We need a miniature pneumatic gripper for our pick-and-place machines, about 800 a year. It has two jaws, and each must swing from parallel to 90 degrees, so that the arm can come straight down over a part without pushing its neighbours. We run the machines ourselves, two shifts a day with a pick every few seconds, and our own fitters do the repairs. Worn seals must be replaceable in a small workshop with hand tools and a bench press.

It has to carry 0.15 kg at up to 10 m/s² on 6 bar air. Supply can sag to 2 bar, where it must still move, and rise to 8 bar. A full swing either way should take no more than 0.15 s. The air is filtered, and the surroundings are -10 to 80 °C with some dust. Keep it within 75 mm long, 40 mm wide and 24 mm high with the jaws parallel, within 90 mm wide at any point of the swing, and under 120 g.

It goes onto machines that we already have. The mounting plate takes two #10-32 screws 19.1 mm apart, with two 3/32 inch dowels at the same spacing, 6 mm nearer the jaws. On some machines it is held from the other side instead, by #6 screws on the same centres. Both air lines arrive on one side and end in #10-32 fittings. Our fingers sit on the jaws' inner faces, 26 mm apart when parallel; each takes two #6-32 screws 8 mm apart with a 3/32 inch dowel midway, and the part is gripped level with that dowel. We stock 4 mm round cylinder switches and want to sense both ends of the movement with them.

## Design

**1. The grip that 0.15 kg asks for**

With plain fingers I take a friction coefficient of 0.2 and a safety factor of 2. Each jaw must press with 0.15 × (9.81 + 10) × 2 / (2 × 0.2) = 15 N at the finger dowel. Three more cases count: starting at 2 bar, holding 8 bar, and one jaw jammed at 8 bar while the other is free. The last one sizes the rod and its guides.

**2. A lever that is longest at the grip**

One piston on the centreline drives both jaws, so they stay in step. It pushes a T-shaped driver with a roller in each arm, and each roller runs in a radial slot in its jaw. The roller's path passes 5 mm inside the pivot, and the roller lies 6 mm behind the pivot with the jaws parallel. The effective arm is then (6² + 5²)/5 = 12.2 mm. It falls to 5 mm in mid swing, where there is nothing to grip.

The alternative is a rack and two pinions. Its arm is constant: 90 degrees from the same 10.2 mm stroke gives 10.2/1.57 = 6.5 mm. At 6 bar that grips with 10.5 N a jaw, which is too little.

The piston can travel 0.6 mm behind the parallel position, which turns the jaws 2.7 degrees inward. They still bite on a slightly thin part. Forward travel of 10.2 mm opens them to 90.2 degrees.

**3. A 12 mm bore between the mounting screws**

A 12 mm piston with a 3.98 mm rod pulls 0.6 × (113.1 - 12.4) = 60 N at 6 bar. Each jaw gets 30.2 × 12.2 = 368 N mm, or 19.8 N at the dowel, 18.6 mm from the pivot. A 10 mm bore would give 13 N. A much larger one would run into the mounting threads, which stand only 1.1 mm from the 12 mm bore.

Air works both ways. A return spring would have to beat the seal drag, which I estimate at 7 N, and would take that from the 20 N available at 2 bar.

**4. One jaw jammed**

At 8 bar the piston pushes with 90 N. Near the closed end, one roller takes all of it plus 90 × 6.6/5 = 119 N sideways.

- Moment at the rod bush: 119 × 4.8 + 90 × 8.5 = about 1,340 N mm.
- The guide ring on the piston, 22 mm behind, takes about 60 N here (67 N at most, 2 to 3 mm further along the stroke) and the bush about 180 N. On 3.98 × 3.85 mm of bronze that is 12 MPa.
- The rod is weakest where its end thread lies inside the bush: 1,340/5.2 = about 260 MPa. Hardened 420 stainless yields above 1,000 MPa, so it carries that even if the thread's notch triples it.
- The roller presses on its slot with 150 N, a line contact of about 980 MPa. Roller and jaw are therefore hardened steel. A plain pin sliding in the slot would scrub at every pick, so a 4 mm roller turns on a 3 mm dowel.

The rod stands in sockets 4.5 mm deep in the piston and 3.75 mm deep in the driver. Its full shank carries the bending, and the M2.5 screws only hold it in.

**5. Jaws in a fork**

The 26 mm finger gap and 5 mm bars give a 36 mm head, with pivots 27 mm apart. The jaws are 6.85 mm wide in a 6.94 mm fork, whose cheeks guide them. Only a 3 mm tongue on each jaw enters the driver's 3.4 mm slit.

Each pivot is a 3 × 20 mm dowel, pressed into the grooved cheek (2.98 mm) and slipping through the plain one (3.01 mm). Pressing it through both would pull the fork shut on the jaw.

**6. Seals that reach their seats undamaged**

The cylinder narrows from the rear in steps of 13, 12.5, 12, 10.5 and 6.5 mm, with a 30 degree ramp into each one after the first. A seal going in touches no wall before its own. The air drillings lie beyond the piston seal's travel.

Four-lobed nitrile rings seal piston and rod with about 11% squeeze. O-rings seal the plug, the bush and the rod's socket. Polyurethane washers cushion both ends of the stroke. The rear one is only 8 mm across, so 2 bar on the free area still gives 0.2 × 62.8 = 12.6 N to start the piston.

**7. Switches, air and mounting**

Two round slots for the 4 mm switches run above the cylinder, with 1.4 mm of wall to the bore. They open into a channel through the head, so a switch goes in from either end and its lead leaves at the front. A ring magnet on the piston's nose trips them. Both ports are on one side, with engraved arrows for open and close. The mounting holes are threaded from the plain face and counterbored from the other for #6 screws. The rear face and the grooved face also carry small threads for accessories.

**8. Making 800 a year**

- Body: 6061-T6, milled from bar in five set-ups, hard anodised, cylinder honed. An extrusion would need the 36 mm head's width all along and still need nearly all the milling.
- Jaws: 42CrMo4, milled, hardened, ground on sides, bore and cam flanks, nickel plated. The slot ends in a round relief, so the grinding can run out.
- Driver: pre-hardened 42CrMo4, milled. Both forks and pin holes are cut in one set-up.
- Piston and plug in 6061-T6, bush in phosphor bronze, guide ring in acetal: turned.
- Rod in 420 stainless and rollers in 100Cr6: turned, hardened and ground.
- Front plate: 304 sheet, laser cut, drilled and countersunk.
- Bought: dowels, screws, seals, washers, magnet, retaining ring, label.

**9. Assembly**

1. Grease each running face as it goes in.
2. Fit seal and O-ring to the bush and press it in from the rear.
3. Centre the rollers in the driver and press in their pins.
4. Build up the piston, screw it to the rod with thread lock at 0.4 N m, let it cure, and push the set in from the rear.
5. Put the driver on from the front. Tighten its screw to 0.3 N m with thread lock, holding the piston screw with a second key.
6. Slide each jaw in slantwise over its roller and press its pivot pin in from the plain face.
7. Fit the plug and retaining ring, then the front plate and label. Test at 2 bar.

Before either seal change, shut off the air, vent the rear port's line and open the hand vent at the front port (section 10), or trapped air can shoot plug and piston out as the ring comes off. For a new piston seal, take off the front plate, ring and plug (which still needs something to pull it by, section 10) and undo the driver screw; the piston comes out to the rear and the jaws stay in. The rod seal takes longer: the pivot pins, jaws and driver come out, and a 6 mm drift in the fork pushes the bush back.

**10. Check against the brief**

- 90 degree swing: 90.2 nominally, but not yet sure. It needs 10.17 of the 10.2 mm travel, and tolerances and cam play can take the 0.03 mm left. The stroke must grow, for instance with a thinner front washer.
- 0.15 kg at 10 m/s²: 19.8 N a jaw before friction, about 17.5 N after the estimated seal drag, against 15 N. Cam friction takes more; to be tested.
- Moving at 2 bar: 12.6 N against about 7 N of drag; to be tested.
- 8 bar: to be proved by a pressure test. The plug puts 0.8 × 122.7 = 98 N on its ring. Leakage to be tested.
- 0.15 s a swing: needs 72 mm/s over 10.8 mm; I plan for 110 mm/s. To be tested.
- Size: met without the valve described below, 65.7 × 36 × 21.3 mm, and just under 79 mm wide at the widest point of the swing.
- Mass: estimated at 95 g against 120 g; to be weighed.
- -10 to 80 °C: the materials suit it (nitrile about -30 to 100 °C, the magnet up to 120 °C), but the polyurethane washers have the least margin at the hot end. To be tested.
- Mounting, fittings and fingers: met. Screws and dowels are 19.1 mm apart with the dowels 6 mm nearer the jaws, both ports are #10-32, and the finger faces are 26 mm apart with #6-32 threads 4 mm either side of the dowel.
- Switches: they fit the slots; that the magnet trips them cleanly at both ends is to be tested.
- Seal changes: not met yet. Hand tools do the rest, with a bench press for the rod seal, but the plug has nothing to pull it by, and the driver can push it only 0.45 mm before meeting the body. A puller's thread or lip must be added to the plug.
- Two-shift duty and dust: to be tested. The fork is open at its sides, and only grease protects the cams.

One trade-off and one hazard remain. Play in roller and slot gives about 0.3 mm at a jaw's tip. Nothing holds the part if the air fails, and a moving arm can then throw it at someone. Holding the part without air is therefore missed. Before any gripper goes onto a machine, a pilot-operated check valve with a hand vent must be added at the front port to trap the closing air. Which valve has still to be worked out. The supply can sag to 2 bar with 8 bar trapped, so the pilot piston needs more than 8/2 = 4 times the area of the valve's seat. The valve must also clear the fitting in the rear port, 15 mm away, stand at most 40 - 18 - 13.75 = 8.25 mm off the port face to keep the width, and weigh less than the 120 - 95 = 25 g to spare. How long the grip then lasts, and that the valve unlocks at 2 bar, are to be tested. The model still lacks this valve and its hand vent.

design.py (build123d, millimetres) builds the pieces and their assembly, and ends with product, the parts list, where each made piece names the folder of its shop programs. Its other words: bodies: what moves as one, the first standing still; joins: how the copies of a body hold; joints: a tree, each at 0 in the pose drawn; flexible: thin and springy; stops: copies that meet at the end of a range; loops: pins that close a linkage; order: each copy with the way it comes from, and how far; show: about six seconds of the product at work; along: threaded on before the wire is fixed; part_of: the larger machine; yearly: how many are made in a year; spec: the ratings, loads, sizes and flows of such a product; drives: what moves each axis; tools: tool points with their payload; tolerances: datums, sizes and fits that matter, by piece.

FILE: design.py
"""Miniature double-acting pneumatic angular gripper: 12 mm bore, two jaws that each swing 90 degrees.

The piston pushes a forked driver. Its two rollers run in radial slots in the jaws:
forward opens, back closes, and the lever is longest with the jaws parallel.
"""
import math
from collections import namedtuple

from build123d import *


# Threads: major diameter, pitch, tap drill, diameter of the chamfer at the mouth
Thread = namedtuple("Thread", "d pitch core mouth")
UNF_10 = Thread(4.83, 0.794, 4.0, 5.1)  # #10-32 UNF, ASME B1.1
UNC_6 = Thread(3.51, 0.794, 2.7, 4.1)  # #6-32 UNC, ASME B1.1
M2_5 = Thread(2.5, 0.45, 2.05, 2.7)
M2 = Thread(2, 0.4, 1.6, 2.2)
DRILL_ANGLE = 118
DOWEL_D, DOWEL_MOUTH = 2.38, 2.7  # for 3/32 inch dowels, ASME B18.8.2
DOWEL_DEPTH = 3.7

# Body: outside
BODY_L, BODY_W, BODY_H = 48.8, 27.5, 21.3
HEAD_X, HEAD_W = 31.2, 36
HEAD_CORNER_R, SHOULDER_R = 1, 0.76
NOSE_DROP = 1.2  # the front falls away by this much from the plate to each side
BODY_EDGE, BODY_CORNER_R = 0.2, 0.4
AXIS_Z = 10
FORK_X, FORK_W = 30.8, 6.94  # hardcoat and nickel leave the jaws 0.05 of side play

# Body: switch grooves, channel and bracket seat
GROOVE_Y, GROOVE_MOUTH = 2.55, 2.5
GROOVE_D, GROOVE_SINK = 4.1, 2.15  # C-slots for 4 mm round cylinder switches, section
CHANNEL_X, CHANNEL_W, CHANNEL_R = 25, 9.3, 2.1
GROOVE_L = CHANNEL_X + CHANNEL_R  # the slots run out into the channel, so a switch goes in from either end
CHANNEL_DEPTH = 4.3
SEAT_DEPTH = 0.25
BRACKET_X, BRACKET_Y = 28.1, 10.4
BRACKET_TAP, BRACKET_DRILL = 4.5, 5.7

# Body: mounting
MOUNT_X, MOUNT_Y = 13.4, 9.55
MOUNT_TAP = 9.5
COUNTERBORE_D = 6.9
COUNTERBORE_DEPTH = 5
DOWEL_X = MOUNT_X + 6
REAR_RISE, REAR_TAP, REAR_DRILL = 6.5, 6, 7.5  # four threads round the plug

# Body: air ports as (x, z), the opening port first
PORTS = [(5.3, 11.2), (20.3, 9.4)]
PORT_TAP, PORT_DEPTH = 5.5, 6.7  # a bottoming tap leaves 4.3 of full thread for the fitting's stud
FEED_D, FEED_XS = 1.2, (4.9, 21.65)  # drillings into the ends of the cylinder, where no squeezed seal passes
ARROW_ZS = (3.9, 17.1)  # the arrows that say which port opens and which closes
ARROW_W, ARROW_L, ARROW_GAP, ARROW_BAR = 1.6, 2.6, 0.6, 2.3
ARROW_LINE, ARROW_DEPTH = 0.3, 0.13

# Jaws, measured from the pivot with y outward
PIVOT_X, PIVOT_Y = 40.1, 13.5
PIVOT_D, PIVOT_SINK, PIVOT_LEAD = 3, 0.3, 0.1
PIVOT_L, PIVOT_PLAY, PIVOT_PRESS = 20, 0.03, 0.02
PIVOT_SLIP = 0.01  # the pin slips through the plain cheek and is pressed only into the grooved one, so the fork keeps its width
JAW_L, JAW_T, JAW_W, TAIL_R = 25.6, 5, 6.85, 8.9
JAW_OUT = HEAD_W / 2 - PIVOT_Y
JAW_IN = JAW_OUT - JAW_T
TIP_R, JAW_EDGE, TAIL_LEAD = 0.3, 0.15, 0.4
FINGER_X, FINGER_PITCH = 18.6, 8  # dowel hole, with a finger screw on each side
ROOT_THREAD_X, ROOT_DOWEL_X = -5.4, 4.4
ROOT_TAP, ROOT_DRILL, TAIL_IN = 3.6, 4.8, -0.8  # the tail is a little thicker than the bar
HUB_R, HUB_BLEND, HUB_LEAD = 2.6, 1.7, 0.3
TONGUE_W, HORN, HORN_R, HORN_BLEND = 3, 4.3, 0.2, 5  # the thin lobe that carries the cam slot

# Cam drive
LEVER, SETBACK = 5, 6  # a roller lies this far inside and behind its pivot with the jaws parallel
CLOSE_TRAVEL, OPEN_TRAVEL = 0.6, 10.2
DRIVE_PIN_D, DRIVE_PIN_L = 3, 6
LOWER_EYE_D, UPPER_EYE_D = DRIVE_PIN_D - 0.01, DRIVE_PIN_D + 0.01  # the pin is pressed only into the cheek that lies on the anvil
ROLLER_D, ROLLER_BORE, ROLLER_L, ROLLER_EDGE = 4, DRIVE_PIN_D + 0.03, 3, 0.1
CAM_W = ROLLER_D + 0.05
CAM_END, CAM_RELIEF_D = 4.66, 4.1  # the ground flanks run out into a round relief, this far from the pivot
CAM_ANGLE = math.degrees(math.atan2(LEVER, SETBACK))
DRIVE_X, DRIVE_Y = PIVOT_X - SETBACK, PIVOT_Y - LEVER
ARM_R, DRIVER_W, SLIT_W, SLIT_Y = 2.25, 6.6, 3.4, 4.2
BOSS_X, BOSS_Y, BOSS_R, BOSS_BLEND = 3.9, 3.7, 1, 3.5  # the stem of the driver's T

# Inner pieces
LEAD, BREAK = 0.3, 0.15  # lead-in chamfer and edge break
RAMP = 30  # every step that a seal passes in the body is a ramp of this angle
ORING_CORD, ORING_ROOM, ORING_GAP = 1, 1.3, 0.825  # the three static O-rings: width and depth of their room, 16% squeeze
SEAL_CORD, SEAL_LOBE, SEAL_WAIST, SEAL_ROOM = 1.78, 0.42, 1.4, 2  # the two sliding four-lobed seals, 11% squeeze as stretched

# Cylinder, from the rear: each step is narrower, so a seal touches no wall before its own
MOUTH_D, PLUG_SEAT_D, PLUG_SEAT_L, BORE_D = 13, 12.5, 5.6, 12
BUSH_SEAT_D, BUSH_HOLE_D = 10.5, 6.5
RING_X, RING_SLOT, RING_D, RING_T = 0.9, 1.1, 13.6, 1  # groove to DIN 472 for a 13 bore
RING_BAND, RING_TIP, RING_EYE_R, RING_EYE_D, RING_EYE_AT, RING_EYE_ANGLE = 1.8, 1, 1.35, 1.5, 4.9, 30

# Bore plug
PLUG_L, PLUG_RIM_L, PLUG_LAND, PLUG_ORING_D = 2.7, 0.4, 0.9, 10.5
PLUG_PLAY, PLUG_END_PLAY = 0.1, 0.15  # the coats take 0.04 of the play
REAR_BUMPER_D, REAR_BUMPER_BORE, REAR_BUMPER_T = 8, 4.3, 1.5  # small enough for 2 bar to lift the piston off it
RECESS_DEPTH, RECESS_LIP = 0.9, 0.2  # a dovetail holds the rear bumper

# Piston and rod
PISTON_PLAY, BACK_LAND, FRONT_LAND = 0.2, 0.6, 0.7  # only the guide ring and the seal touch the bore
GUIDE_BORE, GUIDE_L, GUIDE_ROOM, GUIDE_PLAY, GUIDE_SPLIT = 10, 1.5, 1.6, 0.05, 1.2
PISTON_SEAL_BORE, PISTON_GROOVE_D = 8.2, 8.95
MAGNET_D, MAGNET_BORE, MAGNET_T, GLUE_GAP = 11, 8, 2, 0.06
NOSE_L = 1.5  # the bumper lies on the nose inside the magnet, and stands 0.5 proud of it
BUMPER_D, BUMPER_BORE, BUMPER_T = 7, 3.7, 1
ROD_D, ROD_TAP, ROD_DRILL, ROD_LEAD, ROD_RAMP = 3.98, 6.5, 8, 0.25, 20  # the ramps start inside the seals' bores
SOCKET_D, PISTON_SOCKET, DRIVER_SOCKET = 4, 4.5, 3.75  # the rod's full shank takes the bending when only one jaw bears
SOCKET_LAND, PISTON_ORING_D = 1.4, 3.8  # an O-ring this far down the piston's socket seals the rod
ROD_SCREW_L, ROD_SCREW_HEAD, ROD_SCREW_KEY, ROD_SCREW_HOLE, ROD_SCREW_SINK = 8, 5.6, 1.5, 2.7, 0.05  # ISO 10642

# Rod bush
BUSH_HEAD_L, BUSH_PLAY, BUSH_LAND, BUSH_ORING_D = 3.5, 0.1, 1.2, 8.5
BUSH_BORE, BUSH_PRESS = 4.03, 0.02  # pressing closes the bore by 0.01
ROD_SEAL_BORE, GLAND_D, LIP_D, LIP_L = 3.68, 7.05, 4.6, 0.8

# Air and piston both push the plug back against its ring
PLUG_X = RING_X + RING_T
REAR_BUMPER_X = PLUG_X + PLUG_L - RECESS_DEPTH
PISTON_X = REAR_BUMPER_X + REAR_BUMPER_T + CLOSE_TRAVEL
SEAL_LAND = 2 * BACK_LAND + GUIDE_ROOM
CROWN_L = SEAL_LAND + SEAL_ROOM + FRONT_LAND
PISTON_L = CROWN_L + NOSE_L
BORE_END = PISTON_X + PISTON_L + BUMPER_T + OPEN_TRAVEL
BUSH_L = FORK_X - BORE_END
ROD_X = PISTON_X + PISTON_L - PISTON_SOCKET
ROD_L = DRIVE_X - ARM_R + DRIVER_SOCKET - ROD_X

# Front plate and label
PLATE_W, PLATE_T, PLATE_INSET, PLATE_R, NOTCH_W = 22, 1.21, 0.1, 0.3, 7.8
PLATE_SCREWS = [(-7.5, 3.6), (7.5, 17.4)]  # (y, z), one in each cheek
PLATE_SCREW_L, PLATE_SCREW_HEAD, PLATE_SCREW_KEY = 5, 4.48, 1.3  # ISO 10642
PLATE_HOLE, PLATE_SEAT_D, PLATE_TAP, PLATE_DRILL = 2.8, 4.5, 4.6, 5.8
LABEL_X, LABEL_L, LABEL_H, LABEL_R, LABEL_T = 15.1, 23.2, 11.3, 0.8, 0.1

UPRIGHT = (Align.CENTER, Align.CENTER, Align.MIN)
HANGING = (Align.CENTER, Align.CENTER, Align.MAX)
SIDES = (1, -1)
PLAIN_FACE = Plane((0, 0, 0), x_dir=(1, 0, 0), z_dir=(0, 0, -1))
REAR_FACE = Plane((0, 0, AXIS_Z), x_dir=(0, -1, 0), z_dir=(-1, 0, 0))
FRONT_FACE = Plane.YZ.offset(BODY_L)
PORT_FACE = Plane.XZ.offset(BODY_W / 2)


def point_length(d):
    """Length of a twist drill's point."""
    return d / 2 / math.tan(math.radians(DRILL_ANGLE / 2))


def ramp_length(rise, angle=RAMP):
    return rise / math.tan(math.radians(angle))


def jaw_angle(travel):
    """How far a jaw has swung open at this travel of the piston."""
    return math.degrees(math.atan2(LEVER, SETBACK - travel)) - CAM_ANGLE


def drilled(d, depth):
    """A blind hole that ends in the drill's point, at the current locations."""
    Cylinder(d / 2, depth, align=HANGING, mode=Mode.SUBTRACT)
    with Locations((0, 0, -depth)):
        Cone(0, d / 2, point_length(d), align=HANGING, mode=Mode.SUBTRACT)


def countersunk(d, mouth, depth=None):
    """A chamfered hole at the current locations; without a depth, the chamfer alone."""
    Cone(d / 2, mouth / 2, (mouth - d) / 2, align=HANGING, mode=Mode.SUBTRACT)
    if depth:
        Cylinder(d / 2, depth, align=HANGING, mode=Mode.SUBTRACT)


def tapped(thread, depth, drill_depth=None):
    """A chamfered thread at the current locations, with the tap drill's hole below it."""
    countersunk(thread.d, thread.mouth, depth)
    if drill_depth:
        drilled(thread.core, drill_depth)


def groove(outer, inner, start, width):
    """A groove round the z axis, between two diameters."""
    with BuildSketch(Plane.XY.offset(start), mode=Mode.PRIVATE) as ring:
        Circle(outer / 2)
        Circle(inner / 2, mode=Mode.SUBTRACT)
    extrude(ring.sketch, width, mode=Mode.SUBTRACT)


def corners(sketch, *points):
    """The vertices of a sketch that lie nearest to these points."""
    return [sketch.vertices().sort_by_distance((*p, 0))[0] for p in points]


def on_cam(along, across):
    """A point of the jaw, given along the cam slot from the pivot and across it toward the horn."""
    return tuple(Vector(along, across).rotate(Axis.Z, 180 + CAM_ANGLE))[:2]


NOSE_R = ((HEAD_W - PLATE_W) ** 2 / 4 + NOSE_DROP ** 2) / (2 * NOSE_DROP)
BODY_CORNERS = [(x, s * width / 2) for x, width in ((0, BODY_W), (BODY_L - NOSE_DROP, HEAD_W)) for s in SIDES]
MOUTH_L = PLUG_X + PLUG_END_PLAY + PLUG_RIM_L - ramp_length(PLUG_PLAY / 2)

# The cylinder's steps as (x, diameter at the top of the ramp, diameter beyond it)
BORE_STEPS = [(MOUTH_L, MOUTH_D, PLUG_SEAT_D), (PLUG_SEAT_L, PLUG_SEAT_D, BORE_D),
              (BORE_END, BUSH_SEAT_D + 2 * LEAD, BUSH_SEAT_D), (BORE_END + BUSH_HEAD_L, BUSH_HOLE_D + 2 * LEAD, BUSH_HOLE_D)]


def body_outline():
    with BuildSketch() as outline:
        with BuildLine():
            side = Polyline((0, 0), (0, BODY_W / 2), (HEAD_X, BODY_W / 2), (HEAD_X, HEAD_W / 2), (BODY_L - NOSE_DROP, HEAD_W / 2))
            nose = RadiusArc(side @ 1, (BODY_L, PLATE_W / 2), NOSE_R)
            Line(nose @ 1, (BODY_L, 0))
            mirror(about=Plane.XZ)
        make_face()
        fillet(corners(outline, *[(HEAD_X, s * HEAD_W / 2) for s in SIDES]), HEAD_CORNER_R)
        fillet(corners(outline, *[(HEAD_X, s * BODY_W / 2) for s in SIDES]), SHOULDER_R)
        fillet(corners(outline, *BODY_CORNERS), BODY_CORNER_R)
    return outline.sketch


def arrow_marks():
    """Triangles and bars beside the ports, as (x, z): pointing apart for open, together for close."""
    triangles, bars = [], []
    near, far = ARROW_GAP, ARROW_GAP + ARROW_L
    for (x, _), z, (base, apex) in zip(PORTS, ARROW_ZS, ((near, far), (far, near))):
        bars.append([(x - ARROW_BAR / 2, z), (x + ARROW_BAR / 2, z)])
        triangles += [[(x - s * ARROW_W / 2, z + s * base), (x + s * ARROW_W / 2, z + s * base), (x, z + s * apex)] for s in SIDES]
    return triangles, bars


def make_body():
    with BuildPart() as body:
        extrude(body_outline(), BODY_H, dir=(0, 0, 1))
        rims = body.edges().group_by(Axis.Z)
        chamfer(rims[0] + rims[-1], BODY_EDGE)

        # Fork for the jaws
        with Locations((FORK_X, 0, AXIS_Z)):
            Box(BODY_L, 2 * HEAD_W, FORK_W, align=(Align.MIN, Align.CENTER, Align.CENTER), mode=Mode.SUBTRACT)

        # Its lead-in, behind the front plate
        with BuildSketch(Plane.XZ):
            with Locations(*[(BODY_L, AXIS_Z + s * FORK_W / 2) for s in SIDES]):
                RegularPolygon(LEAD, 4)
        extrude(amount=HEAD_W / 2, both=True, mode=Mode.SUBTRACT)

        # Bracket seat, channel and switch grooves
        with BuildSketch(Plane.XY.offset(BODY_H)):
            with Locations((CHANNEL_X, 0)):
                Rectangle(HEAD_X - CHANNEL_X, HEAD_W, align=(Align.MIN, Align.CENTER))
        extrude(amount=-SEAT_DEPTH, mode=Mode.SUBTRACT)
        with BuildSketch(Plane.XY.offset(BODY_H)):
            with Locations((CHANNEL_X, 0)):
                RectangleRounded(BODY_L, CHANNEL_W, CHANNEL_R, align=(Align.MIN, Align.CENTER))
        extrude(amount=-CHANNEL_DEPTH, mode=Mode.SUBTRACT)
        with BuildSketch(Plane.XY.offset(BODY_H)):
            with GridLocations(0, 2 * GROOVE_Y, 1, 2):
                Rectangle(CHANNEL_X + CHANNEL_R, GROOVE_MOUTH, align=(Align.MIN, Align.CENTER))
        extrude(amount=-GROOVE_SINK / 2, mode=Mode.SUBTRACT)
        with Locations(REAR_FACE), Locations(*[(s * GROOVE_Y, BODY_H - GROOVE_SINK - AXIS_Z) for s in SIDES]):
            drilled(GROOVE_D, GROOVE_L)
        with Locations(*[(BRACKET_X, s * BRACKET_Y, BODY_H - SEAT_DEPTH) for s in SIDES]):
            tapped(M2_5, BRACKET_TAP, BRACKET_DRILL)

        # Mounting: threads and dowels in the plain face, counterbores for through screws opposite
        with Locations(*[(MOUNT_X, s * MOUNT_Y, BODY_H) for s in SIDES]):
            CounterBoreHole(UNF_10.core / 2, COUNTERBORE_D / 2, COUNTERBORE_DEPTH)
        with Locations(PLAIN_FACE):
            with Locations(*[(MOUNT_X, s * MOUNT_Y) for s in SIDES]):
                tapped(UNF_10, MOUNT_TAP)
            with Locations(*[(DOWEL_X, s * MOUNT_Y) for s in SIDES]):
                countersunk(DOWEL_D, DOWEL_MOUTH)
                drilled(DOWEL_D, DOWEL_DEPTH)
        with Locations(REAR_FACE), GridLocations(2 * MOUNT_Y, 2 * REAR_RISE, 2, 2):
            tapped(UNC_6, REAR_TAP, REAR_DRILL)

        # Pivot holes, in line through both cheeks
        with Locations(*[(PIVOT_X, s * PIVOT_Y, BODY_H) for s in SIDES]):
            countersunk(PIVOT_D - PIVOT_PRESS, PIVOT_D + 2 * PIVOT_LEAD, BODY_H)
        with Locations(PLAIN_FACE), Locations(*[(PIVOT_X, s * PIVOT_Y) for s in SIDES]):
            countersunk(PIVOT_D + PIVOT_SLIP, PIVOT_D + 2 * PIVOT_LEAD, AXIS_Z)

        # Ring groove, plug seat, cylinder bore and bush seats
        with Locations(REAR_FACE):
            countersunk(MOUTH_D, MOUTH_D + 2 * LEAD, MOUTH_L)
            with Locations((0, 0, -RING_X)):
                Cylinder(RING_D / 2, RING_SLOT, align=HANGING, mode=Mode.SUBTRACT)
            for (x, top, d), end in zip(BORE_STEPS, [x for x, _, _ in BORE_STEPS[1:]] + [HEAD_X]):
                Hole(d / 2, end)
                with Locations((0, 0, -x)):
                    Cone(d / 2, top / 2, ramp_length((top - d) / 2), align=HANGING, mode=Mode.SUBTRACT)

        # Air ports for #10-32 fittings, and their drillings
        with Locations(PORT_FACE):
            with Locations(*PORTS):
                tapped(UNF_10, PORT_TAP)
                Hole(UNF_10.core / 2, PORT_DEPTH)
            with Locations(*[(x, z) for x, (_, z) in zip(FEED_XS, PORTS)]):
                Hole(FEED_D / 2, BODY_W / 2)

        # Engraved arrows
        triangles, bars = arrow_marks()
        with BuildSketch(PORT_FACE):
            for points in triangles:
                triangle = Polygon(*points, align=None, mode=Mode.PRIVATE)
                add(offset(triangle, ARROW_LINE / 2, mode=Mode.PRIVATE))
                add(offset(triangle, -ARROW_LINE / 2, mode=Mode.PRIVATE), mode=Mode.SUBTRACT)
        extrude(amount=ARROW_DEPTH, dir=(0, 1, 0), taper=45, mode=Mode.SUBTRACT)
        with BuildSketch(PORT_FACE):
            with Locations(*[(x, z) for (x, _), z in zip(PORTS, ARROW_ZS)]):
                SlotCenterToCenter(ARROW_BAR, ARROW_LINE)
        extrude(amount=ARROW_DEPTH, dir=(0, 1, 0), taper=45, mode=Mode.SUBTRACT)

        # Threads for the front plate
        with Locations(FRONT_FACE), Locations(*PLATE_SCREWS):
            tapped(M2, PLATE_TAP, PLATE_DRILL)
    return body.part


def jaw_outline(cam_w=None):
    """Bar and tongue together; with a width, the cam slot too."""
    tail = (-math.sqrt(TAIL_R ** 2 - JAW_OUT ** 2), JAW_OUT)
    horn = on_cam(math.sqrt(TAIL_R ** 2 - HORN ** 2), HORN)
    root = (horn[0] + (JAW_IN - horn[1]) * SETBACK / LEVER, JAW_IN)
    with BuildSketch() as outline:
        with BuildLine():
            Polyline(horn, root, (JAW_L, JAW_IN), (JAW_L, JAW_OUT), tail)
            RadiusArc(horn, tail, TAIL_R)
        make_face()
        fillet(corners(outline, root), HORN_BLEND)
        fillet(corners(outline, horn), HORN_R)
        fillet(corners(outline, (JAW_L, JAW_IN), (JAW_L, JAW_OUT)), TIP_R)
        if cam_w:
            with Locations(on_cam(CAM_END + TAIL_R / 2, 0)):
                SlotCenterToCenter(TAIL_R, cam_w, rotation=CAM_ANGLE, mode=Mode.SUBTRACT)
            fillet(corners(outline, *[on_cam(TAIL_R, s * cam_w / 2) for s in SIDES]), HORN_R)
    return outline.sketch


def jaw_bar():
    """The part of the jaw that has its full width: bar, tail and pivot hub."""
    with BuildSketch() as bar:
        with Locations((0, JAW_IN)):
            Rectangle(2 * JAW_L, 2 * JAW_T, align=(Align.MIN, Align.MIN))
        with Locations((0, TAIL_IN)):
            Rectangle(2 * TAIL_R, 2 * JAW_T, align=(Align.MAX, Align.MIN))
        Circle(HUB_R)
        fillet(corners(bar, (HUB_R, JAW_IN), (-HUB_R, TAIL_IN)), HUB_BLEND)
        add(jaw_outline(), mode=Mode.INTERSECT)
    return bar.sketch


JAW_OUTSIDE = Plane((0, JAW_OUT, 0), x_dir=(1, 0, 0), z_dir=(0, 1, 0))
JAW_INSIDE = Plane.XZ.offset(-JAW_IN)
FINGER_SCREW_XS = [FINGER_X + s * FINGER_PITCH / 2 for s in SIDES]
FINGER_INNER_MOUTH = UNC_6.d + 2 * JAW_EDGE


def make_jaw():
    with BuildPart() as jaw:
        extrude(jaw_bar(), JAW_W / 2, both=True)
        rims = jaw.edges().group_by(Axis.Z)
        chamfer(rims[0] + rims[-1], JAW_EDGE)

        # Chamfers on the tail, which swings through the fork
        with BuildSketch(Plane.XZ.rotated((0, 0, 135))):
            with Locations(*[(TAIL_R, s * JAW_W / 2) for s in SIDES]):
                RegularPolygon(TAIL_LEAD, 4)
        revolve(axis=Axis.Z, revolution_arc=90, mode=Mode.SUBTRACT)

        # Tongue with the cam slot and its relief, and a lead-in on the horn for the driver's fork
        extrude(jaw_outline(CAM_W), TONGUE_W / 2, both=True)
        with Locations(on_cam(CAM_END, 0)):
            Cylinder(CAM_RELIEF_D / 2, TONGUE_W, mode=Mode.SUBTRACT)
        with BuildSketch(Plane.XZ.rotated((0, 0, 180 + CAM_ANGLE))):
            with Locations(*[(TAIL_R, s * TONGUE_W / 2) for s in SIDES]):
                RegularPolygon(LEAD, 4)
        revolve(axis=Axis.Z, revolution_arc=45, mode=Mode.SUBTRACT)

        # Pivot bore, whose chamfers hold grease
        with Locations(Plane.XY.offset(JAW_W / 2), PLAIN_FACE.offset(JAW_W / 2)):
            countersunk(PIVOT_D + PIVOT_PLAY, PIVOT_D + 2 * HUB_LEAD, JAW_W)

        # Finger mounting at the tip, tooling holes at the root
        with Locations(JAW_OUTSIDE):
            with Locations(*[(x, 0) for x in FINGER_SCREW_XS]):
                tapped(UNC_6, JAW_T)
            with Locations((FINGER_X, 0)):
                countersunk(DOWEL_D, DOWEL_MOUTH, JAW_T)
            with Locations((ROOT_THREAD_X, 0)):
                tapped(UNC_6, ROOT_TAP)
                Hole(UNC_6.core / 2, ROOT_DRILL)
            with Locations((ROOT_DOWEL_X, 0)):
                countersunk(DOWEL_D, DOWEL_MOUTH)
                drilled(DOWEL_D, DOWEL_DEPTH)
        with Locations(JAW_INSIDE):
            with Locations(*[(x, 0) for x in FINGER_SCREW_XS]):
                countersunk(UNC_6.d, FINGER_INNER_MOUTH)
            with Locations((FINGER_X, 0)):
                countersunk(DOWEL_D, DOWEL_MOUTH)
    return jaw.part


def driver_outline():
    foot = BOSS_Y + BOSS_X - ARM_R
    with BuildSketch() as outline:
        SlotCenterToCenter(2 * DRIVE_Y, 2 * ARM_R, rotation=90)
        Polygon((ARM_R, -foot), (BOSS_X, -BOSS_Y), (BOSS_X, BOSS_Y), (ARM_R, foot), align=None)
        fillet(corners(outline, *[(ARM_R, s * foot) for s in SIDES]), BOSS_BLEND)
        fillet(corners(outline, *[(BOSS_X, s * BOSS_Y) for s in SIDES]), BOSS_R)
    return outline.sketch


SCREW_SEAT_D = ROD_SCREW_HEAD + 2 * ROD_SCREW_SINK


def make_driver():
    """T-shaped crosshead with a socket for the rod and a fork in each arm"""
    with BuildPart() as driver:
        extrude(driver_outline(), DRIVER_W / 2, both=True)
        rims = driver.edges().group_by(Axis.Z)
        chamfer(rims[0] + rims[-1], BREAK)
        with GridLocations(0, 2 * (SLIT_Y + DRIVE_Y / 2), 1, 2):
            Box(3 * BOSS_X, DRIVE_Y, SLIT_W, mode=Mode.SUBTRACT)
        with Locations(*[(0, s * DRIVE_Y, DRIVER_W / 2) for s in SIDES]):
            Hole(LOWER_EYE_D / 2)
            countersunk(UPPER_EYE_D, UPPER_EYE_D + 2 * LEAD, DRIVER_W / 2)
        with Locations(Plane((-ARM_R, 0, 0), z_dir=(-1, 0, 0))):
            countersunk(SOCKET_D, SOCKET_D + 2 * LEAD, DRIVER_SOCKET)
        with Locations(Plane.YZ.offset(BOSS_X)):
            countersunk(ROD_SCREW_HOLE, SCREW_SEAT_D, ARM_R + BOSS_X)
    return driver.part


def rim(part, radius, z):
    """The circular edge of this radius at this height."""
    return [e for e in part.edges().filter_by(GeomType.CIRCLE) if abs(e.radius - radius) < 1e-3 and abs(e.arc_center.Z - z) < 1e-3]


PISTON_D, NOSE_D = BORE_D - PISTON_PLAY, MAGNET_BORE - GLUE_GAP
SOCKET_GROOVE_D, SOCKET_GROOVE_Z = ROD_D + 2 * ORING_GAP, PISTON_L - SOCKET_LAND - ORING_ROOM


def make_piston():
    """Carries guide ring, seal and magnet, and an O-ring in the rod's socket that parts the two chambers"""
    with BuildPart() as piston:
        Cylinder(PISTON_D / 2, CROWN_L, align=UPRIGHT)
        Cylinder(NOSE_D / 2, PISTON_L, align=UPRIGHT)
        chamfer(rim(piston, PISTON_D / 2, CROWN_L), LEAD)
        chamfer(rim(piston, PISTON_D / 2, 0) + rim(piston, NOSE_D / 2, PISTON_L), BREAK)
        groove(BORE_D, GUIDE_BORE, BACK_LAND, GUIDE_ROOM)
        groove(BORE_D, PISTON_GROOVE_D, SEAL_LAND, SEAL_ROOM)
        with Locations((0, 0, PISTON_L)):
            countersunk(SOCKET_D, SOCKET_D + 2 * LEAD, PISTON_SOCKET)
        groove(SOCKET_GROOVE_D, ROD_SCREW_HOLE, SOCKET_GROOVE_Z, ORING_ROOM)
        with Locations(PLAIN_FACE):
            countersunk(ROD_SCREW_HOLE, SCREW_SEAT_D, PISTON_L)
    return piston.part


GUIDE_D = BORE_D - GUIDE_PLAY


def make_guide_ring():
    """Split wear band that takes the piston's side load when only one jaw bears"""
    with BuildPart() as ring:
        Cylinder(GUIDE_D / 2, GUIDE_L, align=UPRIGHT)
        chamfer(rim(ring, GUIDE_D / 2, GUIDE_L), BREAK)
        Hole(GUIDE_BORE / 2)
        Box(GUIDE_D, GUIDE_SPLIT, GUIDE_L, align=(Align.MIN, Align.CENTER, Align.MIN), mode=Mode.SUBTRACT)
    return ring.part


def make_piston_rod():
    """Alike at both ends, each with a ramp for the seal and a blind thread"""
    ramp = ramp_length(ROD_LEAD, ROD_RAMP)
    with BuildPart() as rod:
        with Locations((0, 0, ramp)):
            Cylinder(ROD_D / 2, ROD_L - 2 * ramp, align=UPRIGHT)
        with Locations(PLAIN_FACE, Plane.XY.offset(ROD_L)):
            Cone(ROD_D / 2, ROD_D / 2 - ROD_LEAD, ramp, align=HANGING)
            tapped(M2_5, ROD_TAP, ROD_DRILL)
    return rod.part


def make_cam_roller():
    """Turns on its drive pin and rolls along the cam slot"""
    with BuildPart() as roller:
        Cylinder(ROLLER_D / 2, ROLLER_L, align=UPRIGHT)
        Hole(ROLLER_BORE / 2)
        chamfer(roller.edges().filter_by(GeomType.CIRCLE), ROLLER_EDGE)
    return roller.part


BUSH_HEAD_D, BUSH_D, BUSH_GROOVE_D = BUSH_SEAT_D - BUSH_PLAY, BUSH_HOLE_D + BUSH_PRESS, BUSH_SEAT_D - 2 * ORING_GAP


def make_rod_bush():
    """Cartridge that holds the rod seal in its head and guides the rod in its shank; a drift in the fork pushes it out"""
    with BuildPart() as bush:
        Cylinder(BUSH_HEAD_D / 2, BUSH_HEAD_L, align=UPRIGHT)
        Cylinder(BUSH_D / 2, BUSH_L, align=UPRIGHT)
        chamfer(rim(bush, BUSH_HEAD_D / 2, BUSH_HEAD_L) + rim(bush, BUSH_D / 2, BUSH_L), LEAD)
        chamfer(rim(bush, BUSH_HEAD_D / 2, 0), BREAK)
        groove(BUSH_SEAT_D, BUSH_GROOVE_D, BUSH_LAND, ORING_ROOM)
        with Locations((0, 0, BUSH_L)):
            countersunk(BUSH_BORE, BUSH_BORE + 2 * BREAK, BUSH_L)
        with Locations(PLAIN_FACE):
            countersunk(LIP_D, LIP_D + 2 * BREAK, LIP_L)
        groove(GLAND_D, ROD_D, LIP_L, SEAL_ROOM)
    return bush.part


PLUG_RIM_D, PLUG_D, PLUG_GROOVE_D = MOUTH_D - PLUG_PLAY, PLUG_SEAT_D - PLUG_PLAY, PLUG_SEAT_D - 2 * ORING_GAP
PLUG_TAPER = ramp_length((PLUG_RIM_D - PLUG_D) / 2)


def make_bore_plug():
    """Its rim lies between the body's first ramp and the retaining ring, and its face holds the rear bumper"""
    with BuildPart() as plug:
        Cylinder(PLUG_D / 2, PLUG_L, align=UPRIGHT)
        Cylinder(PLUG_RIM_D / 2, PLUG_RIM_L, align=UPRIGHT)
        with Locations((0, 0, PLUG_RIM_L)):
            Cone(PLUG_RIM_D / 2, PLUG_D / 2, PLUG_TAPER, align=UPRIGHT)
        chamfer(rim(plug, PLUG_RIM_D / 2, 0) + rim(plug, PLUG_D / 2, PLUG_L), BREAK)
        groove(MOUTH_D, PLUG_GROOVE_D, PLUG_LAND, ORING_ROOM)
        with Locations((0, 0, PLUG_L)):
            Cone(REAR_BUMPER_D / 2, REAR_BUMPER_D / 2 - RECESS_LIP, RECESS_DEPTH, align=HANGING, mode=Mode.SUBTRACT)
    return plug.part


def plate_outline():
    with BuildSketch() as outline:
        with Locations((0, BODY_H / 2)):
            Rectangle(PLATE_W, BODY_H - 2 * PLATE_INSET)
        with Locations((0, BODY_H)):
            Rectangle(NOTCH_W, 2 * CHANNEL_DEPTH, mode=Mode.SUBTRACT)
        fillet(outline.vertices(), PLATE_R)
    return outline.sketch


def make_front_plate():
    with BuildPart() as plate:
        extrude(plate_outline(), PLATE_T)
        with Locations((0, 0, PLATE_T)), Locations(*PLATE_SCREWS):
            countersunk(PLATE_HOLE, PLATE_SEAT_D, PLATE_T)
    return plate.part


# Bought pieces: magnet, bumpers, pins, seals, ring, screws and label

def sleeve(d, bore, length):
    with BuildPart() as ring:
        Cylinder(d / 2, length, align=UPRIGHT)
        Hole(bore / 2)
        chamfer(ring.edges().filter_by(GeomType.CIRCLE), BREAK)
    return ring.part


def dowel(d, length):
    with BuildPart() as pin:
        Cylinder(d / 2, length, align=UPRIGHT)
        chamfer(pin.edges().filter_by(GeomType.CIRCLE), d / 10)
    return pin.part


def quad_ring(bore, stretched_to=None):
    """A four-lobed seal; stretching thins its cord."""
    seat = stretched_to or bore
    thin = math.sqrt((bore + SEAL_CORD) / (seat + SEAL_CORD))
    cord, lobe, waist = SEAL_CORD * thin, SEAL_LOBE * thin, SEAL_WAIST * thin
    with BuildPart() as seal:
        with BuildSketch(Plane.XZ):
            with Locations(((seat + cord) / 2, 0)):
                Rectangle(waist, waist)
                with GridLocations(cord - 2 * lobe, cord - 2 * lobe, 2, 2):
                    Circle(lobe)
        revolve(axis=Axis.Z)
    return seal.part


def o_ring(bore):
    with BuildPart() as ring:
        Torus((bore + ORING_CORD) / 2, ORING_CORD / 2)
    return ring.part


def make_retaining_ring():
    eyes = dict(radius=RING_EYE_AT, count=2, start_angle=-RING_EYE_ANGLE, angular_range=2 * RING_EYE_ANGLE, endpoint=True)
    with BuildPart() as ring:
        with BuildSketch():
            Circle(RING_D / 2)
            with Locations(((RING_BAND - RING_TIP) / 2, 0)):
                Circle((RING_D - RING_BAND - RING_TIP) / 2, mode=Mode.SUBTRACT)
            Polygon((0, 0), *[Vector(RING_D, 0).rotate(Axis.Z, s * RING_EYE_ANGLE / 2) for s in SIDES[::-1]], align=None, mode=Mode.SUBTRACT)
            with PolarLocations(**eyes):
                Circle(RING_EYE_R)
                Circle(RING_EYE_D / 2, mode=Mode.SUBTRACT)
        extrude(amount=RING_T)
    return ring.part


def countersunk_screw(thread, length, head, key):
    head_l = (head - thread.d) / 2
    with BuildPart() as screw:
        Cylinder(thread.d / 2, length, align=HANGING)
        chamfer(screw.edges().sort_by(Axis.Z)[0], thread.d / 10)
        Cone(thread.d / 2, head / 2, head_l, align=HANGING)
        with BuildSketch():
            RegularPolygon(key / 2, 6, major_radius=False)
        extrude(amount=-0.7 * head_l, mode=Mode.SUBTRACT)
    return screw.part


def make_label():
    with BuildPart() as label:
        with BuildSketch():
            RectangleRounded(LABEL_L, LABEL_H, LABEL_R)
        extrude(amount=LABEL_T)
    return label.part


def on_bore(x, way=1):
    """Lays a round piece's z along the bore, with its origin at x."""
    return Location((x, 0, AXIS_Z), (0, 90 * way, 0))

if __name__ == "__main__":
    jaw, roller = make_jaw(), make_cam_roller()
    pivot_pin, drive_pin = dowel(PIVOT_D, PIVOT_L), dowel(DRIVE_PIN_D, DRIVE_PIN_L)
    rod_screw = countersunk_screw(M2_5, ROD_SCREW_L, ROD_SCREW_HEAD, ROD_SCREW_KEY)
    plate_screw = countersunk_screw(M2, PLATE_SCREW_L, PLATE_SCREW_HEAD, PLATE_SCREW_KEY)
    assembly = Compound(children=[
        Location() * make_body(),  # Body-1
        Location((PIVOT_X, PIVOT_Y, AXIS_Z)) * jaw,  # Jaw-1
        Location((PIVOT_X, -PIVOT_Y, AXIS_Z), (180, 0, 0)) * jaw,  # Jaw-2
        *[Location((PIVOT_X, s * PIVOT_Y, BODY_H - PIVOT_SINK - PIVOT_L)) * pivot_pin for s in SIDES],  # Pivot pin
        Location((DRIVE_X, 0, AXIS_Z)) * make_driver(),  # Driver-1
        *[Location((DRIVE_X, s * DRIVE_Y, AXIS_Z - DRIVE_PIN_L / 2)) * drive_pin for s in SIDES],  # Drive pin
        *[Location((DRIVE_X, s * DRIVE_Y, AXIS_Z - ROLLER_L / 2)) * roller for s in SIDES],  # Cam roller
        on_bore(ROD_X) * make_piston_rod(),  # Piston rod-1
        on_bore(PISTON_X) * make_piston(),  # Piston-1
        on_bore(PISTON_X + ROD_SCREW_SINK, -1) * rod_screw,  # Piston screw, thread lock-1
        on_bore(DRIVE_X + BOSS_X - ROD_SCREW_SINK) * rod_screw,  # Driver screw, thread lock-1
        on_bore(PISTON_X + SOCKET_GROOVE_Z + ORING_ROOM / 2) * o_ring(PISTON_ORING_D),  # Piston O-ring-1
        on_bore(PISTON_X + BACK_LAND + (GUIDE_ROOM - GUIDE_L) / 2) * make_guide_ring(),  # Guide ring-1
        on_bore(PISTON_X + SEAL_LAND + SEAL_ROOM / 2) * quad_ring(PISTON_SEAL_BORE, PISTON_GROOVE_D),  # Piston seal-1
        on_bore(PISTON_X + CROWN_L) * sleeve(MAGNET_D, MAGNET_BORE, MAGNET_T),  # Magnet-1
        on_bore(PISTON_X + PISTON_L) * sleeve(BUMPER_D, BUMPER_BORE, BUMPER_T),  # Bumper-1
        on_bore(BORE_END) * make_rod_bush(),  # Rod bush-1
        on_bore(BORE_END + LIP_L + SEAL_ROOM / 2) * quad_ring(ROD_SEAL_BORE),  # Rod seal-1
        on_bore(BORE_END + BUSH_LAND + ORING_ROOM / 2) * o_ring(BUSH_ORING_D),  # Bush O-ring-1
        on_bore(PLUG_X) * make_bore_plug(),  # Bore plug-1
        on_bore(PLUG_X + PLUG_LAND + ORING_ROOM / 2) * o_ring(PLUG_ORING_D),  # Plug O-ring-1
        on_bore(REAR_BUMPER_X) * sleeve(REAR_BUMPER_D, REAR_BUMPER_BORE, REAR_BUMPER_T),  # Rear bumper-1
        on_bore(RING_X) * make_retaining_ring(),  # Retaining ring-1
        Location(FRONT_FACE) * make_front_plate(),  # Front plate-1
        *[Location(FRONT_FACE) * Location((y, z, PLATE_T - (PLATE_SEAT_D - PLATE_SCREW_HEAD) / 2)) * plate_screw for y, z in PLATE_SCREWS],  # Plate screw, thread lock
        Location((LABEL_X, BODY_W / 2, AXIS_Z), (-90, 0, 0)) * make_label(),  # Label-1
    ])

BAR, MAX_BAR = 6, 8
PULL = round(BAR / 10 * math.pi / 4 * (BORE_D ** 2 - ROD_D ** 2))  # N, closing
CLOSED, OPEN = round(jaw_angle(-CLOSE_TRAVEL), 2), round(jaw_angle(OPEN_TRAVEL), 2)
PISTON_SCREW, DRIVER_SCREW, PLATE_SCREW = "Piston screw, thread lock", "Driver screw, thread lock", "Plate screw, thread lock"


def turned(*fits):
    """Tolerances of a round piece from its fits, each (diameter, z, ISO 286 class, Ra); the first is the datum."""
    features = [{"at": [0, d / 2, z], "size": size, "ra": ra} for d, z, size, ra in fits]
    return {"general": "ISO 2768-fH", "datums": [features[0]["at"]], "features": features}


product = {
    "name": "Miniature pneumatic angular gripper",
    "yearly": 800,
    "pieces": {
        "Body": {"folder": "body", "material": "aluminium 6061-T6", "finish": "#4b4a3f hard anodised aluminium"},
        "Jaw": {"folder": "jaw", "material": "alloy steel 42CrMo4", "finish": "#a9a197 nickel"},
        "Driver": {"folder": "driver", "material": "alloy steel 42CrMo4", "finish": "blackened steel"},
        "Cam roller": {"folder": "cam_roller", "material": "bearing steel 100Cr6", "finish": "steel"},
        "Piston rod": {"folder": "piston_rod", "material": "stainless steel 420", "finish": "stainless steel"},
        "Piston": {"folder": "piston", "material": "aluminium 6061-T6", "finish": "aluminium"},
        "Guide ring": {"folder": "guide_ring", "material": "acetal (POM)", "finish": "white plastic", "flexible": True},
        "Rod bush": {"folder": "rod_bush", "material": "phosphor bronze", "finish": "bronze"},
        "Bore plug": {"folder": "bore_plug", "material": "aluminium 6061-T6", "finish": "aluminium"},
        "Front plate": {"folder": "front_plate", "material": "stainless steel 304", "finish": "#a09a90 stainless steel"},
        "Pivot pin": {"bought": "hardened ground dowel pin ISO 8734 3x20", "material": "bearing steel 100Cr6", "finish": "steel"},
        "Drive pin": {"bought": "hardened ground dowel pin DIN 6325 3x6, m6", "material": "bearing steel 100Cr6", "finish": "steel"},
        PISTON_SCREW: {"bought": "ISO10642 M2.5x8"},
        DRIVER_SCREW: {"bought": "ISO10642 M2.5x8"},
        PLATE_SCREW: {"bought": "ISO10642 M2x5", "finish": "stainless steel"},
        "Piston seal": {"bought": "four-lobed X-ring seal 8.2x1.78 NBR", "material": "rubber NBR", "finish": "black rubber"},
        "Rod seal": {"bought": "four-lobed X-ring seal 3.68x1.78 NBR (AS568-007)", "material": "rubber NBR", "finish": "black rubber"},
        "Plug O-ring": {"bought": "ORING 10.5x1", "material": "rubber NBR", "finish": "black rubber"},
        "Bush O-ring": {"bought": "ORING 8.5x1", "material": "rubber NBR", "finish": "black rubber"},
        "Piston O-ring": {"bought": "ORING 3.8x1", "material": "rubber NBR", "finish": "black rubber"},
        "Bumper": {"bought": "polyurethane rubber washer for #6 screws, 3.7 x 7 x 1", "material": "TPU", "finish": "#c98a2b rubber"},
        "Rear bumper": {"bought": "polyurethane rubber washer for #8 screws, 4.3 x 8 x 1.5", "material": "TPU", "finish": "#c98a2b rubber"},
        "Magnet": {"bought": "NdFeB ring magnet 11 x 8 x 2, N35H, axial", "material": "NdFeB", "finish": "nickel", "grams": 0.67},
        "Retaining ring": {"bought": "internal circlip DIN 472 13x1", "material": "spring steel", "finish": "blackened steel", "flexible": True},
        "Label": {"bought": "blank self-adhesive polyester label 23 x 11", "material": "PET", "finish": "white plastic"},
    },
    "bodies": {
        "body": ["Body-1"],
        "piston": ["Piston-1", "Piston rod-1", f"{PISTON_SCREW}-1", "Piston O-ring-1", "Guide ring-1", "Piston seal-1", "Magnet-1", "Bumper-1",
                   "Driver-1", f"{DRIVER_SCREW}-1", "Drive pin-1", "Drive pin-2",
                   "Cam roller-1", "Cam roller-2"],  # the rollers also turn freely on their pins
        "jaw A": ["Jaw-1"],
        "jaw B": ["Jaw-2"],
    },
    "joins": [
        *[[f"Pivot pin-{n}", "Body-1", "press"] for n in (1, 2)],
        *[[f"Drive pin-{n}", "Driver-1", "press"] for n in (1, 2)],  # the body's cheeks also keep them in
        ["Rod bush-1", "Body-1", "press"],
        ["Bumper-1", "Piston rod-1", "press"],  # stretched over the rod
        ["Rear bumper-1", "Bore plug-1", "snap"],  # pushed in behind the dovetail's lip
        ["Guide ring-1", "Piston-1", "snap"],  # spread at its split, it closes into its groove
        ["Magnet-1", "Piston-1", "glue"],
        ["Retaining ring-1", "Body-1", "snap"],  # squeezed with pliers, it springs into its groove
        ["Label-1", "Body-1", "glue"],
    ],
    "joints": [
        {"name": "stroke", "type": "slide", "on": "body", "moves": "piston", "at": [PISTON_X, 0, AXIS_Z], "axis": [1, 0, 0], "range": [-CLOSE_TRAVEL, OPEN_TRAVEL]},
        {"name": "swing A", "type": "hinge", "on": "body", "moves": "jaw A", "at": [PIVOT_X, PIVOT_Y, AXIS_Z], "axis": [0, 0, 1], "range": [CLOSED, OPEN]},
        {"name": "swing B", "type": "hinge", "on": "body", "moves": "jaw B", "at": [PIVOT_X, -PIVOT_Y, AXIS_Z], "axis": [0, 0, -1], "range": [CLOSED, OPEN]},
    ],
    "loops": [{"type": "slot", "between": [name, "piston"], "at": [DRIVE_X, s * DRIVE_Y, AXIS_Z], "axis": [0, 0, 1], "along": [SETBACK, s * LEVER, 0]}
              for name, s in zip(("jaw A", "jaw B"), SIDES)],
    "stops": [{"joint": "stroke", "at": -CLOSE_TRAVEL, "between": ["Piston-1", "Rear bumper-1"]},
              {"joint": "stroke", "at": OPEN_TRAVEL, "between": ["Bumper-1", "Rod bush-1"]}],
    # Supply: filtered air at 2 to 8 bar from the host's 5/2 valve, with a meter-out flow control on each port to set the speed.
    # The rear port opens, the front port closes.
    # Nothing electric is fitted: the user slides switches into the grooves, where the piston's magnet trips them.
    "drives": [{"joint": "stroke", "by": ["Body-1", "Piston-1"], "rated": PULL, "peak": PULL * MAX_BAR / BAR, "speed": 110}],
    "tools": [{"on": "Jaw-1", "at": [PIVOT_X + FINGER_X, PIVOT_Y + JAW_IN, AXIS_Z], "payload_kg": 0.15}],
    # Greased for life with NLGI 2 PTFE grease as they go in: bore, rod, seals, guide ring, pins, rollers, cam slots and cheeks.
    "order": [
        {"put": ["Body-1"]},
        {"group": "bush", "steps": [
            {"put": ["Rod bush-1"]},
            {"put": ["Rod seal-1"], "from": [-1, 0, 0], "travel": 10},  # folded through the lip
            {"put": ["Bush O-ring-1"], "from": [1, 0, 0], "travel": 10}]},
        {"put": ["@bush"], "from": [-1, 0, 0], "travel": 35},
        {"group": "driver", "steps": [  # on an anvil whose two sprung pilots centre the rollers; the pins push them down to their stops
            {"put": ["Driver-1"]},
            {"put": ["Cam roller-1"], "from": [0, 1, 0], "travel": 10},
            {"put": ["Cam roller-2"], "from": [0, -1, 0], "travel": 10},
            {"put": ["Drive pin-1", "Drive pin-2"], "from": [0, 0, 1], "travel": 10}]},
        {"group": "piston", "steps": [
            {"put": ["Piston-1"]},
            {"put": ["Piston O-ring-1"], "from": [1, 0, 0], "travel": 10},
            {"put": ["Guide ring-1"], "from": [-1, 0, 0], "travel": 10},
            {"put": ["Piston seal-1"], "from": [1, 0, 0], "travel": 10},
            {"put": ["Magnet-1"], "from": [1, 0, 0], "travel": 10},
            {"put": ["Piston rod-1"], "from": [1, 0, 0], "travel": 10},
            {"put": [f"{PISTON_SCREW}-1"], "from": [-1, 0, 0], "travel": 15},  # 0.4 N m, and left to cure
            {"put": ["Bumper-1"], "from": [1, 0, 0], "travel": 30}]},
        {"put": ["@piston"], "from": [-1, 0, 0], "travel": 45},
        {"put": ["@driver"], "from": [1, 0, 0], "travel": 25},
        {"put": [f"{DRIVER_SCREW}-1"], "from": [1, 0, 0], "travel": 25},  # 0.3 N m; a key in the piston screw holds the rod meanwhile
        {"put": ["Jaw-1"], "from": [SETBACK, LEVER, 0], "travel": 30},
        {"put": ["Jaw-2"], "from": [SETBACK, -LEVER, 0], "travel": 30},
        {"put": ["Pivot pin-1", "Pivot pin-2"], "from": [0, 0, -1], "travel": 25},  # with the grooved face on the anvil
        {"group": "plug", "steps": [
            {"put": ["Bore plug-1"]},
            {"put": ["Plug O-ring-1"], "from": [1, 0, 0], "travel": 10},
            {"put": ["Rear bumper-1"], "from": [1, 0, 0], "travel": 10}]},
        {"put": ["@plug"], "from": [-1, 0, 0], "travel": 12},
        {"put": ["Retaining ring-1"], "from": [-1, 0, 0], "travel": 10},
        {"put": ["Front plate-1"], "from": [1, 0, 0], "travel": 25},
        {"put": [f"{PLATE_SCREW}-1", f"{PLATE_SCREW}-2"], "from": [1, 0, 0], "travel": 25},
        {"put": ["Label-1"], "from": [0, 1, 0], "travel": 10},
    ],
    "show": [
        {"move": {"stroke": OPEN_TRAVEL}, "seconds": 1.6},
        {"move": {"stroke": -CLOSE_TRAVEL}, "seconds": 1.6},
        {"move": {"stroke": OPEN_TRAVEL}, "seconds": 1.2},
        {"move": {"stroke": 0}, "seconds": 1.6},
    ],
    "tolerances": {  # the cylinder as honed, the rest before the coats, for which the fits have room
        "Body": {"general": "ISO 2768-fH", "datums": [[DOWEL_X, 0, 0], [0, BODY_W / 2 - 1, AXIS_Z], [MOUNT_X, 0, AXIS_Z + BORE_D / 2]], "features": [
            {"at": [MOUNT_X, 0, AXIS_Z + BORE_D / 2], "size": "H7", "ra": 0.4},
            {"at": [PLUG_X + PLUG_L, 0, AXIS_Z + PLUG_SEAT_D / 2], "size": "H8", "ra": 0.8},
            {"at": [BORE_END + BUSH_HEAD_L / 2, 0, AXIS_Z + BUSH_SEAT_D / 2], "size": "H8", "position": 0.03, "ra": 0.8},
            {"at": [FORK_X - 1, 0, AXIS_Z + BUSH_HOLE_D / 2], "size": "H6", "position": 0.03},
            *[{"at": [PIVOT_X, 0, AXIS_Z + s * FORK_W / 2], "place": 0.02} for s in SIDES],
            *[{"at": [PIVOT_X, s * PIVOT_Y, z], "size": "H7", "position": 0.03} for s in SIDES for z in (AXIS_Z / 3, AXIS_Z + FORK_W)],
            *[{"at": [DOWEL_X, s * MOUNT_Y, DOWEL_DEPTH / 2], "size": "H7", "position": 0.03} for s in SIDES]]},
        "Jaw": {"general": "ISO 2768-fH", "datums": [[FINGER_X / 2, JAW_OUT / 2, -JAW_W / 2], [0, 0, 0], [FINGER_X / 2, JAW_OUT, 0]], "features": [
            {"at": [0, 0, 0], "size": "H6", "ra": 0.4},
            *[{"at": [*on_cam(SETBACK, s * CAM_W / 2), 0], "place": 0.01, "ra": 0.4} for s in SIDES],
            {"at": [FINGER_X / 2, JAW_OUT / 2, JAW_W / 2], "place": 0.01}]},
        "Driver": {"general": "ISO 2768-fH", "datums": [[0, 0, -DRIVER_W / 2], [0, 0, SOCKET_D / 2], [-ARM_R, BOSS_Y, 0]], "features": [
            {"at": [0, 0, SOCKET_D / 2], "size": "H7"},
            *[{"at": [0, s * DRIVE_Y, z * (SLIT_W + DRIVER_W) / 4], "size": "H6", "position": 0.04} for s in SIDES for z in SIDES]]},
        "Cam roller": turned((ROLLER_D, ROLLER_L / 2, "h6", 0.4), (ROLLER_BORE, ROLLER_L / 2, "H6", 0.4)),
        "Piston rod": turned((ROD_D, ROD_L / 2, "h6", 0.2)),
        "Piston": turned((SOCKET_D, PISTON_L - SOCKET_LAND / 2, "H7", 0.8), (SOCKET_GROOVE_D, SOCKET_GROOVE_Z + ORING_ROOM / 2, "H9", 1.6),
                         (GUIDE_BORE, SEAL_LAND / 2, "h8", 1.6), (PISTON_GROOVE_D, SEAL_LAND + SEAL_ROOM / 2, "h8", 0.8),
                         (PISTON_D, CROWN_L - FRONT_LAND + BREAK, "h9", 1.6), (NOSE_D, CROWN_L + NOSE_L / 2, "h9", 1.6)),
        "Guide ring": turned((GUIDE_D, GUIDE_L / 2, "h8", 1.6), (GUIDE_BORE, GUIDE_L / 2, "H8", 1.6)),
        "Rod bush": turned((BUSH_D, BUSH_L - 1, "js6", 0.8), (BUSH_BORE, BUSH_L - 1, "H7", 0.4), (GLAND_D, LIP_L + SEAL_ROOM / 2, "H8", 0.8),
                           (BUSH_HEAD_D, BUSH_LAND / 2, "h9", 1.6), (BUSH_GROOVE_D, BUSH_LAND + ORING_ROOM / 2, "h9", 1.6)),
        "Bore plug": turned((PLUG_D, PLUG_L - 2 * BREAK, "h9", 1.6), (PLUG_RIM_D, PLUG_RIM_L - BREAK, "h9", 1.6), (PLUG_GROOVE_D, PLUG_LAND + ORING_ROOM / 2, "h9", 1.6)),
    },
    "part_of": "pick-and-place machine",
    "spec": {
        "size": [PIVOT_X + JAW_L, HEAD_W, BODY_H],
        "grams": 95,
        "celsius": [-10, 80],
        "loads": [{"in": "Body-1", "bar": MAX_BAR}],
        # At 6 bar and before friction each jaw gives about 360 N mm when parallel, and 150 in mid swing, where the lever is shortest
        "work": [{"drive": "stroke", "by": "fluid", "out": "swing A", "travel": 90, "newtons": 150, "rated": PULL}],
        "flows": [{"of": "air", "bar": MAX_BAR, "bore": 1, "in": [x, 1 - BODY_W / 2, z], "out": [end, -5, AXIS_Z]}
                  for (x, z), end in zip(PORTS, FEED_XS)],
    },
}
